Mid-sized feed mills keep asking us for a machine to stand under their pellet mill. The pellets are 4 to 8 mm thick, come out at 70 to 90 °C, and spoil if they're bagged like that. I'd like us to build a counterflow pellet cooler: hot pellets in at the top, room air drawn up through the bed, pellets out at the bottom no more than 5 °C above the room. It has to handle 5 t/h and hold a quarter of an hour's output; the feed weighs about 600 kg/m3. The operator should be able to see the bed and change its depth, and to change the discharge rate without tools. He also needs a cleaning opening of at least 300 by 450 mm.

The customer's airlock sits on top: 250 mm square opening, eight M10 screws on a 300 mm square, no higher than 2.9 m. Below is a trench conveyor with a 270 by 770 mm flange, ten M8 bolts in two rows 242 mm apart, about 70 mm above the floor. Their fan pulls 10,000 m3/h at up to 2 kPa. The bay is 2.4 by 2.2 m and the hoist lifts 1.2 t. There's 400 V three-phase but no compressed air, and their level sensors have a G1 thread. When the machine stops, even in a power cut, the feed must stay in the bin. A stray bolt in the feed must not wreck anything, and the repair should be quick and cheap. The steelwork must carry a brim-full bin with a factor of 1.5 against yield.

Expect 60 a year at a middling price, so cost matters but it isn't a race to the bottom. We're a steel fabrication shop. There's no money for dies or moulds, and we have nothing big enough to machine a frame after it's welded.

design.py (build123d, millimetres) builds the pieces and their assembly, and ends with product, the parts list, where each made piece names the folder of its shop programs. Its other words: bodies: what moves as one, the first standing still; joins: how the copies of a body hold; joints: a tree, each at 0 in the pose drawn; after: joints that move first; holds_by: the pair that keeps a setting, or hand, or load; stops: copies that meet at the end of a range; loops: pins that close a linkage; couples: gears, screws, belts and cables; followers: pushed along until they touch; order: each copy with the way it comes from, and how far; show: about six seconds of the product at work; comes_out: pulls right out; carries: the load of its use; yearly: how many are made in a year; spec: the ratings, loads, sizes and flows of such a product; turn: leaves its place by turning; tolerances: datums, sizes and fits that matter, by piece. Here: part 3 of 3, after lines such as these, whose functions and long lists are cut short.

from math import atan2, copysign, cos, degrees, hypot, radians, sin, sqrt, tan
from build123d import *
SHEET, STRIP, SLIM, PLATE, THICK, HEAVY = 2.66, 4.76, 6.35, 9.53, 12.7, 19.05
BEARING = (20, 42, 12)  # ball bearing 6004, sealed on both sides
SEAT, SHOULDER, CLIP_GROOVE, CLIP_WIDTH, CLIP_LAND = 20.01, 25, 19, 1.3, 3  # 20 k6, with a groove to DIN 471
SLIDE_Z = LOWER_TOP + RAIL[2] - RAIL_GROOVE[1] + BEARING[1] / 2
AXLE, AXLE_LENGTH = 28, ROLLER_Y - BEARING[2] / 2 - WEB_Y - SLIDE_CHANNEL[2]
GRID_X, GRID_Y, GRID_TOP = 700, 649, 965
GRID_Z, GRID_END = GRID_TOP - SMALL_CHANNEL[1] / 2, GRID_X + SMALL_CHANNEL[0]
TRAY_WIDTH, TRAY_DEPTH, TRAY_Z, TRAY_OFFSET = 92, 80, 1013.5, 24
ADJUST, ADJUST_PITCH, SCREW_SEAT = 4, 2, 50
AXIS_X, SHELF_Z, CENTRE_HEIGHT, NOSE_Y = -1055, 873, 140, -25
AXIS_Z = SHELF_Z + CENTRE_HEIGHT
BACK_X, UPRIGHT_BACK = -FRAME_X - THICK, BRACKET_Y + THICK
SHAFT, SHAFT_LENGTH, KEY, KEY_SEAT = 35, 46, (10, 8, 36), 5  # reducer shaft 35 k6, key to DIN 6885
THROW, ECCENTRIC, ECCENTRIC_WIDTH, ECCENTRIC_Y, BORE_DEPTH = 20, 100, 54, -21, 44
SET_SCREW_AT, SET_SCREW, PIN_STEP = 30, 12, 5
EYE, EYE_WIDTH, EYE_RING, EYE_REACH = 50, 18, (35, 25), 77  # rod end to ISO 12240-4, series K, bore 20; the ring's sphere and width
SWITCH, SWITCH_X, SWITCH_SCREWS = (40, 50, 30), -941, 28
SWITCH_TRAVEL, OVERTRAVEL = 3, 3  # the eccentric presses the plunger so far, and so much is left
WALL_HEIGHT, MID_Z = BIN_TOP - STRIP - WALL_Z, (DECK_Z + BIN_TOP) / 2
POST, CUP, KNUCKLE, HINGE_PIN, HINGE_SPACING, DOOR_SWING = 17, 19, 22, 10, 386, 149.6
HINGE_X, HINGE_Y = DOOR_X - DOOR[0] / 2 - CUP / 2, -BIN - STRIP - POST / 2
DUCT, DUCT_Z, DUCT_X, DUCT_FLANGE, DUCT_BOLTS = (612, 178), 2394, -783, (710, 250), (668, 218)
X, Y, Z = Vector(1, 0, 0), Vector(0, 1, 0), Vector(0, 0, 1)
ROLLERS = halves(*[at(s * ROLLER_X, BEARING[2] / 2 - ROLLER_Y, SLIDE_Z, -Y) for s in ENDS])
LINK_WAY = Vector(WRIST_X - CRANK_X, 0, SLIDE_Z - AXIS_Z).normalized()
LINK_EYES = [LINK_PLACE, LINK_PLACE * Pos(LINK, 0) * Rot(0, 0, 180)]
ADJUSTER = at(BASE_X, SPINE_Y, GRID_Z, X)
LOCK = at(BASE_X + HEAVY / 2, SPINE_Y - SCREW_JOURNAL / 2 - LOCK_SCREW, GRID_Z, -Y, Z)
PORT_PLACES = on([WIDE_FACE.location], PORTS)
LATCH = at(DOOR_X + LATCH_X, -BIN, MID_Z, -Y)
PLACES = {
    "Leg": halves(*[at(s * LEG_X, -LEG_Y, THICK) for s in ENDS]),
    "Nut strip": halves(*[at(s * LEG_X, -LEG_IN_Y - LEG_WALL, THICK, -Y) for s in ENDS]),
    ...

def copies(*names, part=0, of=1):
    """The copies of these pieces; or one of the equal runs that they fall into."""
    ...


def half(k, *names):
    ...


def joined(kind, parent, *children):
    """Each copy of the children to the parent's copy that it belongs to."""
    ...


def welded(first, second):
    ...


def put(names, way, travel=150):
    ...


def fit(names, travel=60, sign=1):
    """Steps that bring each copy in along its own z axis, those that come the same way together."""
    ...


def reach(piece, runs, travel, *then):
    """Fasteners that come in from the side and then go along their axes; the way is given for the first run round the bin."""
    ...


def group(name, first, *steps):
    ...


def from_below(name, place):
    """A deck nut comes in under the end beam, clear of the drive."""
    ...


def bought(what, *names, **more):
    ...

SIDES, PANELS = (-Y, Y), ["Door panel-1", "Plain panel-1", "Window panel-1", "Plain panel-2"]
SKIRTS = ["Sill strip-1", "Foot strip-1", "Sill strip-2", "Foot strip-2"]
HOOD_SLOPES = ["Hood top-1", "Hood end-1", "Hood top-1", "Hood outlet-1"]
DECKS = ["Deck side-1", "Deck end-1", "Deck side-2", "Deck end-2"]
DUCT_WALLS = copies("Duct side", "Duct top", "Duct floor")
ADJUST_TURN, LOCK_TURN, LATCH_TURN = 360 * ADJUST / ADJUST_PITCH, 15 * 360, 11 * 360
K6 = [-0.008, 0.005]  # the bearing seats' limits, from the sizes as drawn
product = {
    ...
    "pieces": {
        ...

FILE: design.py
        **bought("ISO4035 M8", "Latch back nut"),
        **bought("ISO4035 M10", "Jack nut"),
        **bought("DIN315 M8", "Wing nut"),
    },

    "bodies": {
        "frame": ["Leg-1"],
        "crank": copies("Output shaft", "Key", "Eccentric", "Set screw, thread lock") + ["Link inner ring-1", "Shaft clip-5"],
        "link": copies("Link rod", "Link sleeve", "Shear pin", "Link nut", "Rod end"),
        "sliding grid": copies("Slide side", "Slide end", "Spine", "Scraper", "Stub axle", "Roller inner ring", "Wrist lug", "Wrist pin", "Wrist nut")
        + copies("Shaft clip")[:4] + ["Link inner ring-2", "Shaft clip-6"],
        **{name: [name] for name in copies("Roller")},
        "lower grid": copies("Grid side", "Grid end", "Stringer", "Tray", "Short tray", "Screw seat"),
        "handwheel": copies("Adjusting screw", "Thrust collar", "Handwheel", "Handwheel pin", "Stop pin"),
        "lock screw": ["Lock screw-1"],
        "plunger": ["Plunger-1"],
        "paddle": ["Paddle-1"],
        "door": copies("Door leaf", "Rim stile", "Rim rail", "Hinge cup", "Door seal", "Door gasket", "Door pane", "Door screw", "Door nut"),
        "wing nut": ["Wing nut-1"],
    },

    "joins": [
        *joined("weld", "Leg", "Nut strip", "Leg cap", "Foot plate", "Head stub", "Hanger"), *joined("weld", "Side brace", "Leg"),
        *joined("weld", "Head stub", "Head plate", "Hanger"),
        *joined("weld", "End brace", "Brace plate"), *joined("weld", "Cross member", "Cross plate"),
        *welded(["Back plate-1"], ["Cross member-1", "Upright plate-1", "Shelf-1"]), *welded(["Upright plate-1", "Gusset-1"], ["Shelf-1"]),
        *joined("weld", "Upright plate", "Gusset", "Guard back"), ["Adjuster base-1", "Cross member-2", "weld"], ["Guard end-1", "Guard-1", "weld"],
        *welded(copies("Hopper side"), copies("Hopper end")), *joined("weld", "Outlet flange", "Hopper side", "Hopper end"),
        *joined("weld", "Lower channel", "Channel end", "Rail"),
        *welded(copies("Grid side", "Stringer"), copies("Grid end")), ["Screw seat-1", "Grid end-2", "weld"],
        *welded(["Grid side-1", "Stringer-1"], copies("Tray")), *welded(["Grid side-2", "Stringer-1"], copies("Short tray")),
        *welded(copies("Slide side"), copies("Slide end", "Scraper")), *joined("weld", "Slide side", "Stub axle"), ["Wrist lug-1", "Slide end-1", "weld"],
        *joined("weld", "Spine", "Slide end", "Scraper"),
        *welded(copies("Top channel"), copies("End beam", "Ridge", "End slope")), *joined("weld", "Top channel", "Closing plate", "Deck side"),
        *welded(copies("Deck side"), copies("Deck end")), *[[a, b, "weld"] for a, b in zip(copies("Ledge slope"), DECKS)],
        *joined("weld", "Deck end", "End slope"), *[[a, b, "weld"] for a, b in zip(copies("Deck end"), copies("End beam")[::-1])],
        *[[a, b, "weld"] for strips in (SKIRTS, copies("Top strip")) for a, b in zip(strips, PANELS)],
        *joined("weld", "Door panel", "Hinge pad"), *joined("weld", "Hinge pad", "Hinge post"),
        *joined("weld", "Door leaf", "Rim stile", "Rim rail"), *welded(copies("Hinge cup"), ["Rim stile-2"]), ["Door seal-1", "Door leaf-1", "glue"],
        *[[a, b, "weld"] for others in (copies("Hood strip"), copies("Hood corner")) for a, b in zip(others, HOOD_SLOPES)],
        *[[a, b, "weld"] for a, b in zip(copies("Hood corner"), HOOD_SLOPES[-1:] + HOOD_SLOPES)], *joined("weld", "Hood strip", "Hood corner"),
        *joined("weld", "Hood top", "Hood end", "Hood outlet", "Inlet flange", "Spreader cradle"), *joined("weld", "Spreader foot", "Spreader half"),
        *welded(DUCT_WALLS, ["Hood outlet-1", "Duct flange-1"]), *welded(DUCT_WALLS[:2], DUCT_WALLS[2:]),
        *joined("press", "Stub axle", "Roller inner ring"), *joined("press", "Shear pin", "Link rod", "Link sleeve"),
        ["Link inner ring-1", "Eccentric-1", "press"], ["Link inner ring-2", "Wrist pin-1", "press"], *joined("press", "Adjusting screw", "Handwheel pin", "Stop pin"),
        *[[a, b, "snap"] for a, b in zip(copies("Shaft clip"), copies("Stub axle", "Eccentric", "Wrist pin"))],
    ],
    # What is set once with a spanner (levelling, switch plate, spreader halves) is drawn in mid-range and has no joint
    "joints": [
        # The brake that holds the crank is a flat one at the fan, inside the motor's usual cover, and acts through the reducer
        {"name": "crank", "type": "hinge", "on": "frame", "moves": "crank", "at": [AXIS_X, NOSE_Y, AXIS_Z], "axis": Y, "holds_by": ["Output shaft-1", "Reducer-1"]},
        # Both rod ends also tilt by some degrees, which takes up the weldments' errors and the grid's side play
        {"name": "big end", "type": "hinge", "on": "crank", "moves": "link", "at": LINK_EYES[0].position, "axis": Y},
        {"name": "stroke", "type": "slide", "on": "frame", "moves": "sliding grid", "at": [0, 0, SLIDE_Z], "axis": X, "range": [-2 * THROW - 1, 1]},
        *[{"name": name, "type": "hinge", "on": "sliding grid", "moves": name, "at": place.position, "axis": Y} for name, place in zip(copies("Roller"), ROLLERS)],
        {"name": "handwheel", "type": "hinge", "on": "frame", "moves": "handwheel", "at": ADJUSTER.position, "axis": X, "range": [0, ADJUST_TURN],
         "after": {"lock": 180}, "holds_by": ["Lock screw-1", "Adjusting screw-1"]},
        {"name": "lock", "type": "screw", "on": "frame", "moves": "lock screw", "at": LOCK.position, "axis": -Y, "pitch": 1.25, "range": [0, LOCK_TURN], "comes_out": True},
        {"name": "flow setting", "type": "slide", "on": "frame", "moves": "lower grid", "at": [0, 0, GRID_Z], "axis": X, "range": [-ADJUST, 0]},
        {"name": "plunger", "type": "slide", "on": "frame", "moves": "plunger", "at": [SWITCH_X, UPRIGHT_BACK + SLIM + SWITCH[2] / 2, AXIS_Z], "axis": -X,
         "range": [-OVERTRAVEL, SWITCH_TRAVEL]},
        {"name": "paddle", "type": "hinge", "on": "frame", "moves": "paddle", "at": PORT_PLACES[0].position, "axis": Y},
        {"name": "latch", "type": "screw", "on": "frame", "moves": "wing nut", "at": LATCH.position, "axis": -Y, "pitch": 1.25, "range": [0, LATCH_TURN], "comes_out": True},
        # Once open, the door also lifts off its pins
        {"name": "door", "type": "hinge", "on": "frame", "moves": "door", "at": [HINGE_X, HINGE_Y, MID_Z], "axis": -Z, "range": [0, DOOR_SWING],
         "after": {"latch": LATCH_TURN}, "holds_by": "hand"},
    ],
    "stops": [{"joint": "door", "at": DOOR_SWING, "between": ["Door pane-1", "Level switch-1"]},
              {"joint": "handwheel", "at": ADJUST_TURN, "between": ["Stop pin-1", "Screw seat-1"]},
              {"joint": "handwheel", "at": 0, "between": ["Stop pin-2", "Screw seat-1"]}],
    "loops": [{"between": ["link", "sliding grid"], "at": LINK_EYES[1].position, "axis": Y}],
    "couples": [
        {"follows": "flow setting", "drive": "handwheel", "ratio": -ADJUST_PITCH / 360, "between": ["Screw seat-1", "Adjusting screw-1"]},
        *[{"follows": roller, "drive": "stroke", "between": [roller, rail], "friction": True} for roller, rail in zip(copies("Roller"), copies("Rail"))],
    ],
    "followers": [{"joint": "plunger", "between": ["Plunger-1", "Eccentric-1"], "toward": 1}],
    # Each weldment is painted before bearings, seals, panes and screws go on, which no step says
    "order": [
        *[group(f"side frame {k}", f"Side brace-{k + 1}", put(half(k, "Leg"), SIDES[k]), put(half(k, "Nut strip"), Z, 800), put(half(k, "Foot plate"), -Z),
                put(half(k, "Leg cap"), Z), put(half(k, "Head stub"), -SIDES[k]), put(half(k, "Hanger"), -SIDES[k]), put(half(k, "Head plate"), -SIDES[k])) for k in (0, 1)],
        *[group(f"end brace {k}", f"End brace-{k + 1}", put(half(k, "Brace plate"), Z, 250)) for k in (0, 1)],
        group("drive member", "Cross member-1", put(half(0, "Cross plate"), Z), put("Back plate-1", -X), put("Upright plate-1", -X), put("Shelf-1", -Y, 300), put("Gusset-1", Z),
              put("Guard back-1", Y)),
        group("rear member", "Cross member-2", put(half(1, "Cross plate"), Z), put("Adjuster base-1", Z)),
        group("hopper", "Outlet flange-1", *[put(name, way + Z) for name, way in zip(copies("Hopper side", "Hopper end"), (-Y, Y, -X, X))]),
        *[group(f"lower channel {k}", f"Lower channel-{k + 1}", put(half(k, "Channel end", "Rail"), Z)) for k in (0, 1)],
        group("lower grid", "Grid side-1", put(copies("Grid end", "Tray"), Z), put("Stringer-1", -Z), put(copies("Short tray"), Z), put("Grid side-2", Y),
              put("Screw seat-1", X), put("Adjusting screw-1", X), {"put": copies("Stop pin"), "path": [60 * Y, 80 * X]}),
        group("sliding grid", "Slide side-1", put(copies("Slide end"), Z), put("Slide side-2", Y), put("Spine-1", Z), put(copies("Scraper"), Z), *fit(copies("Stub axle")),
              put("Wrist lug-1", -X), *[put([f"Roller inner ring-{i + 1}", f"Roller-{i + 1}"], SIDES[i // 2], 40) for i in range(4)], *fit(copies("Shaft clip")[:4])),
        group("top frame", "Top channel-1", put(copies("End beam", "Ridge", "End slope"), Z), put("Top channel-2", Y), *fit(copies("Closing plate")),
              put(copies("Deck side"), Z), put(copies("Deck end"), Z), *[put(name, Z) for name in copies("Ledge slope")]),
        # The gear motor comes ready built, with its flange bolts, eye bolts and key
        group("gear motor", copies("Reducer", "Motor", "Output shaft"), *fit(copies("Motor bolt", "Eye bolt"), 40), put("Key-1", X, 30)),
        group("link", "Link sleeve-1", put("Link rod-1", -LINK_WAY), *fit(copies("Shear pin")), *fit(copies("Link nut"), sign=-1),
              *[put([f"Link inner ring-{i}", f"Rod end-{i}"], LINK_WAY * s) for i, s in ((1, -1), (2, 1))],
              put(["Eccentric-1", "Wrist pin-1"], -Y), *fit(copies("Shaft clip")[4:])),
        group("guard", "Guard-1", put("Guard end-1", -X)),
        group("panel 0", PANELS[0], put(SKIRTS[0], -Z), put("Top strip-1", Z), *fit(copies("Hinge pad")), put(copies("Hinge post"), -Y)),
        *[group(f"panel {k}", PANELS[k], put(SKIRTS[k], -Z), put(f"Top strip-{k + 1}", Z)) for k in (1, 2, 3)],
        group("door", "Door leaf-1", put(copies("Rim stile"), -Y), put(copies("Rim rail"), -Y), put(copies("Hinge cup"), -X), put("Door seal-1", Y),
              put("Door gasket-1", -Y), put("Door pane-1", -Y), *fit(copies("Door screw")), *fit(copies("Door nut"))),
        *[group(f"spreader {k}", f"Spreader foot-{k}", put(f"Spreader half-{k}", Z)) for k in (1, 2)],
        group("hood", "Hood top-1", put("Inlet flange-1", Z), put("Spreader cradle-1", -Z), *fit(copies("Hood end", "Hood outlet", "Hood corner")),
              *[put(name, -Z) for name in copies("Hood strip")], put("Duct floor-1", -X), put(copies("Duct side"), -X), put("Duct top-1", Z), put("Duct flange-1", -X),
              put("@spreader 1", Y, 200), put("@spreader 2", Y, 200), *fit(copies("Spreader bolt, thread lock"))),
        {"put": ["@side frame 0"]}, put("@end brace 0", -X), put("@side frame 1", Y, 300), put("@drive member", -X),
        put("@hopper", X, 1800), put("@end brace 1", X), put("@rear member", X), *reach("Brace bolt", 2, 34, -200 * X), *reach("Cross bolt", 2, 34, -200 * X),
        put(copies("Strap"), Z, 40), *reach("Strap bolt", 2, 80, -450 * X), *reach("Hopper bolt", 2, 80, -450 * X), *fit(copies("Strap nut"), 400),
        *[put(f"@lower channel {k}", SIDES[k], 250) for k in (0, 1)], *[put(half(k, "Channel shim", "Jack lug"), SIDES[k]) for k in (0, 1)],
        *fit(copies("Hanger bolt"), 200), *reach("Jack screw", 2, 45, -250 * Y), *reach("Hanger nut", 2, 18, -250 * Y), *reach("Lug nut", 2, 18, -250 * Y),
        *reach("Jack nut", 2, 14, -250 * Y), *fit(copies("Grid pin")), *fit(copies("Pin nut")),
        {"put": ["@lower grid"], "path": [[-70, 0, 0], [0, 0, 400]]}, put("Thrust collar-1", X), put("Handwheel-1", X), put(copies("Handwheel pin"), Y, 35), put("Lock screw-1", -Y),
        put("@sliding grid", Z, 300), put("@top frame", Z, 300), put(copies("Head shim"), Z), *fit(copies("Head bolt"), 40), *fit(copies("Head nut"), 16),
        *reach("Bracket bolt, thread lock", 1, 65, 400 * Y, -60 * Z, -300 * X),
        put("@gear motor", -Y, 350), *fit(copies("Shelf bolt")), *fit(copies("Shelf nut"), 25),
        put("Switch plate-1", Y), *fit(copies("Slot bolt, thread lock")), put(copies("Limit switch", "Plunger"), Y), *fit(copies("Switch screw, thread lock")),
        put("@link", Y, 100), put("Set screw, thread lock-1", -X), {"put": ["Wrist nut-1"], "path": [-620 * Y, -300 * X]},
        put("@guard", Y, 100), *fit(copies("Guard screw, thread lock")), put("Earth washer-1", Y), put("Earth screw-1", Y),
        *[put(f"@panel {k}", Z, 1200) for k in range(4)], *fit(copies("Seam bolt", "Deck bolt"), 25), *fit(copies("Seam nut"), 20), *map(from_below, copies("Deck nut"), PLACES["Deck nut"]),
        *fit(copies("Corner gasket", "Switch gasket")), *fit(copies("Corner pane", "Blanking disc")), *fit(copies("Window screw", "Disc screw", "Latch bolt")),
        *fit(copies("Window nut", "Disc nut")), put(copies("Level switch", "Paddle"), -Y, 200), put("Switch nut-1", Y, 200), put("Latch back nut-1", -Y),
        {"put": ["@door"], "turn": {"at": [HINGE_X, HINGE_Y, MID_Z], "axis": -Z, "angle": 30}, "from": Z, "travel": 40}, put("Wing nut-1", -Y),
        put("@hood", Z, 300), *reach("Hood bolt", 4, 30, -150 * Y), *reach("Hood nut", 4, 20, -150 * Y),
    ],
    "show": [{"move": {"paddle": 90}, "seconds": 1, "steady": True}, {"move": {"crank": 720}, "seconds": 4.8, "steady": True}],
    # A full bin. What comes through the slots lies on the scrapers and the trays by turns, and is put on both; the end slopes and ledges take none
    "carries": [{"on": copies("Ridge"), "newtons": 11000}, {"on": copies("Scraper"), "newtons": 3000}, {"on": copies("Tray", "Short tray"), "newtons": 3000}],
    "tolerances": {
        "Eccentric": {"general": "ISO 2768-mK", "features": [{"at": [-THROW, SHAFT / 2, BORE_DEPTH / 2], "size": "H7"},
                                                             {"at": [SEAT / 2, 0, ECCENTRIC_WIDTH + PIN_STEP + EYE_RING[1] / 2], "size": K6}]},
        **{name: {"general": "ISO 2768-mK", "features": [{"at": [SEAT / 2, 0, shoulder + BEARING[2] / 2], "size": K6}]}
           for name, shoulder in (("Stub axle", AXLE_LENGTH), ("Wrist pin", PIN_STEP))},
        "together": [["Link rod", "Link sleeve"]],
    },
    "spec": {
        "size": [None, None, 2600], "volts": 400, "watts": 1500, "rpm": 1450,
        # The shear pin parts at three times this push, before the steelwork or the rod ends are harmed
        "work": [{"drive": "crank", "by": "motor", "out": "stroke", "travel": 2 * THROW, "newtons": 3000, "rated": 530000}],
        "mates": [["Switch nut-1", "G1"]],
        "flows": [{"of": "air", "bar": 0.02, "in": [TRAY_OFFSET, -GRID_Y / 2, TRAY_Z - TRAY_DEPTH / 2], "out": [DUCT_X + 100, 0, DUCT_Z + DUCT[1] / 2]}],
    },
}
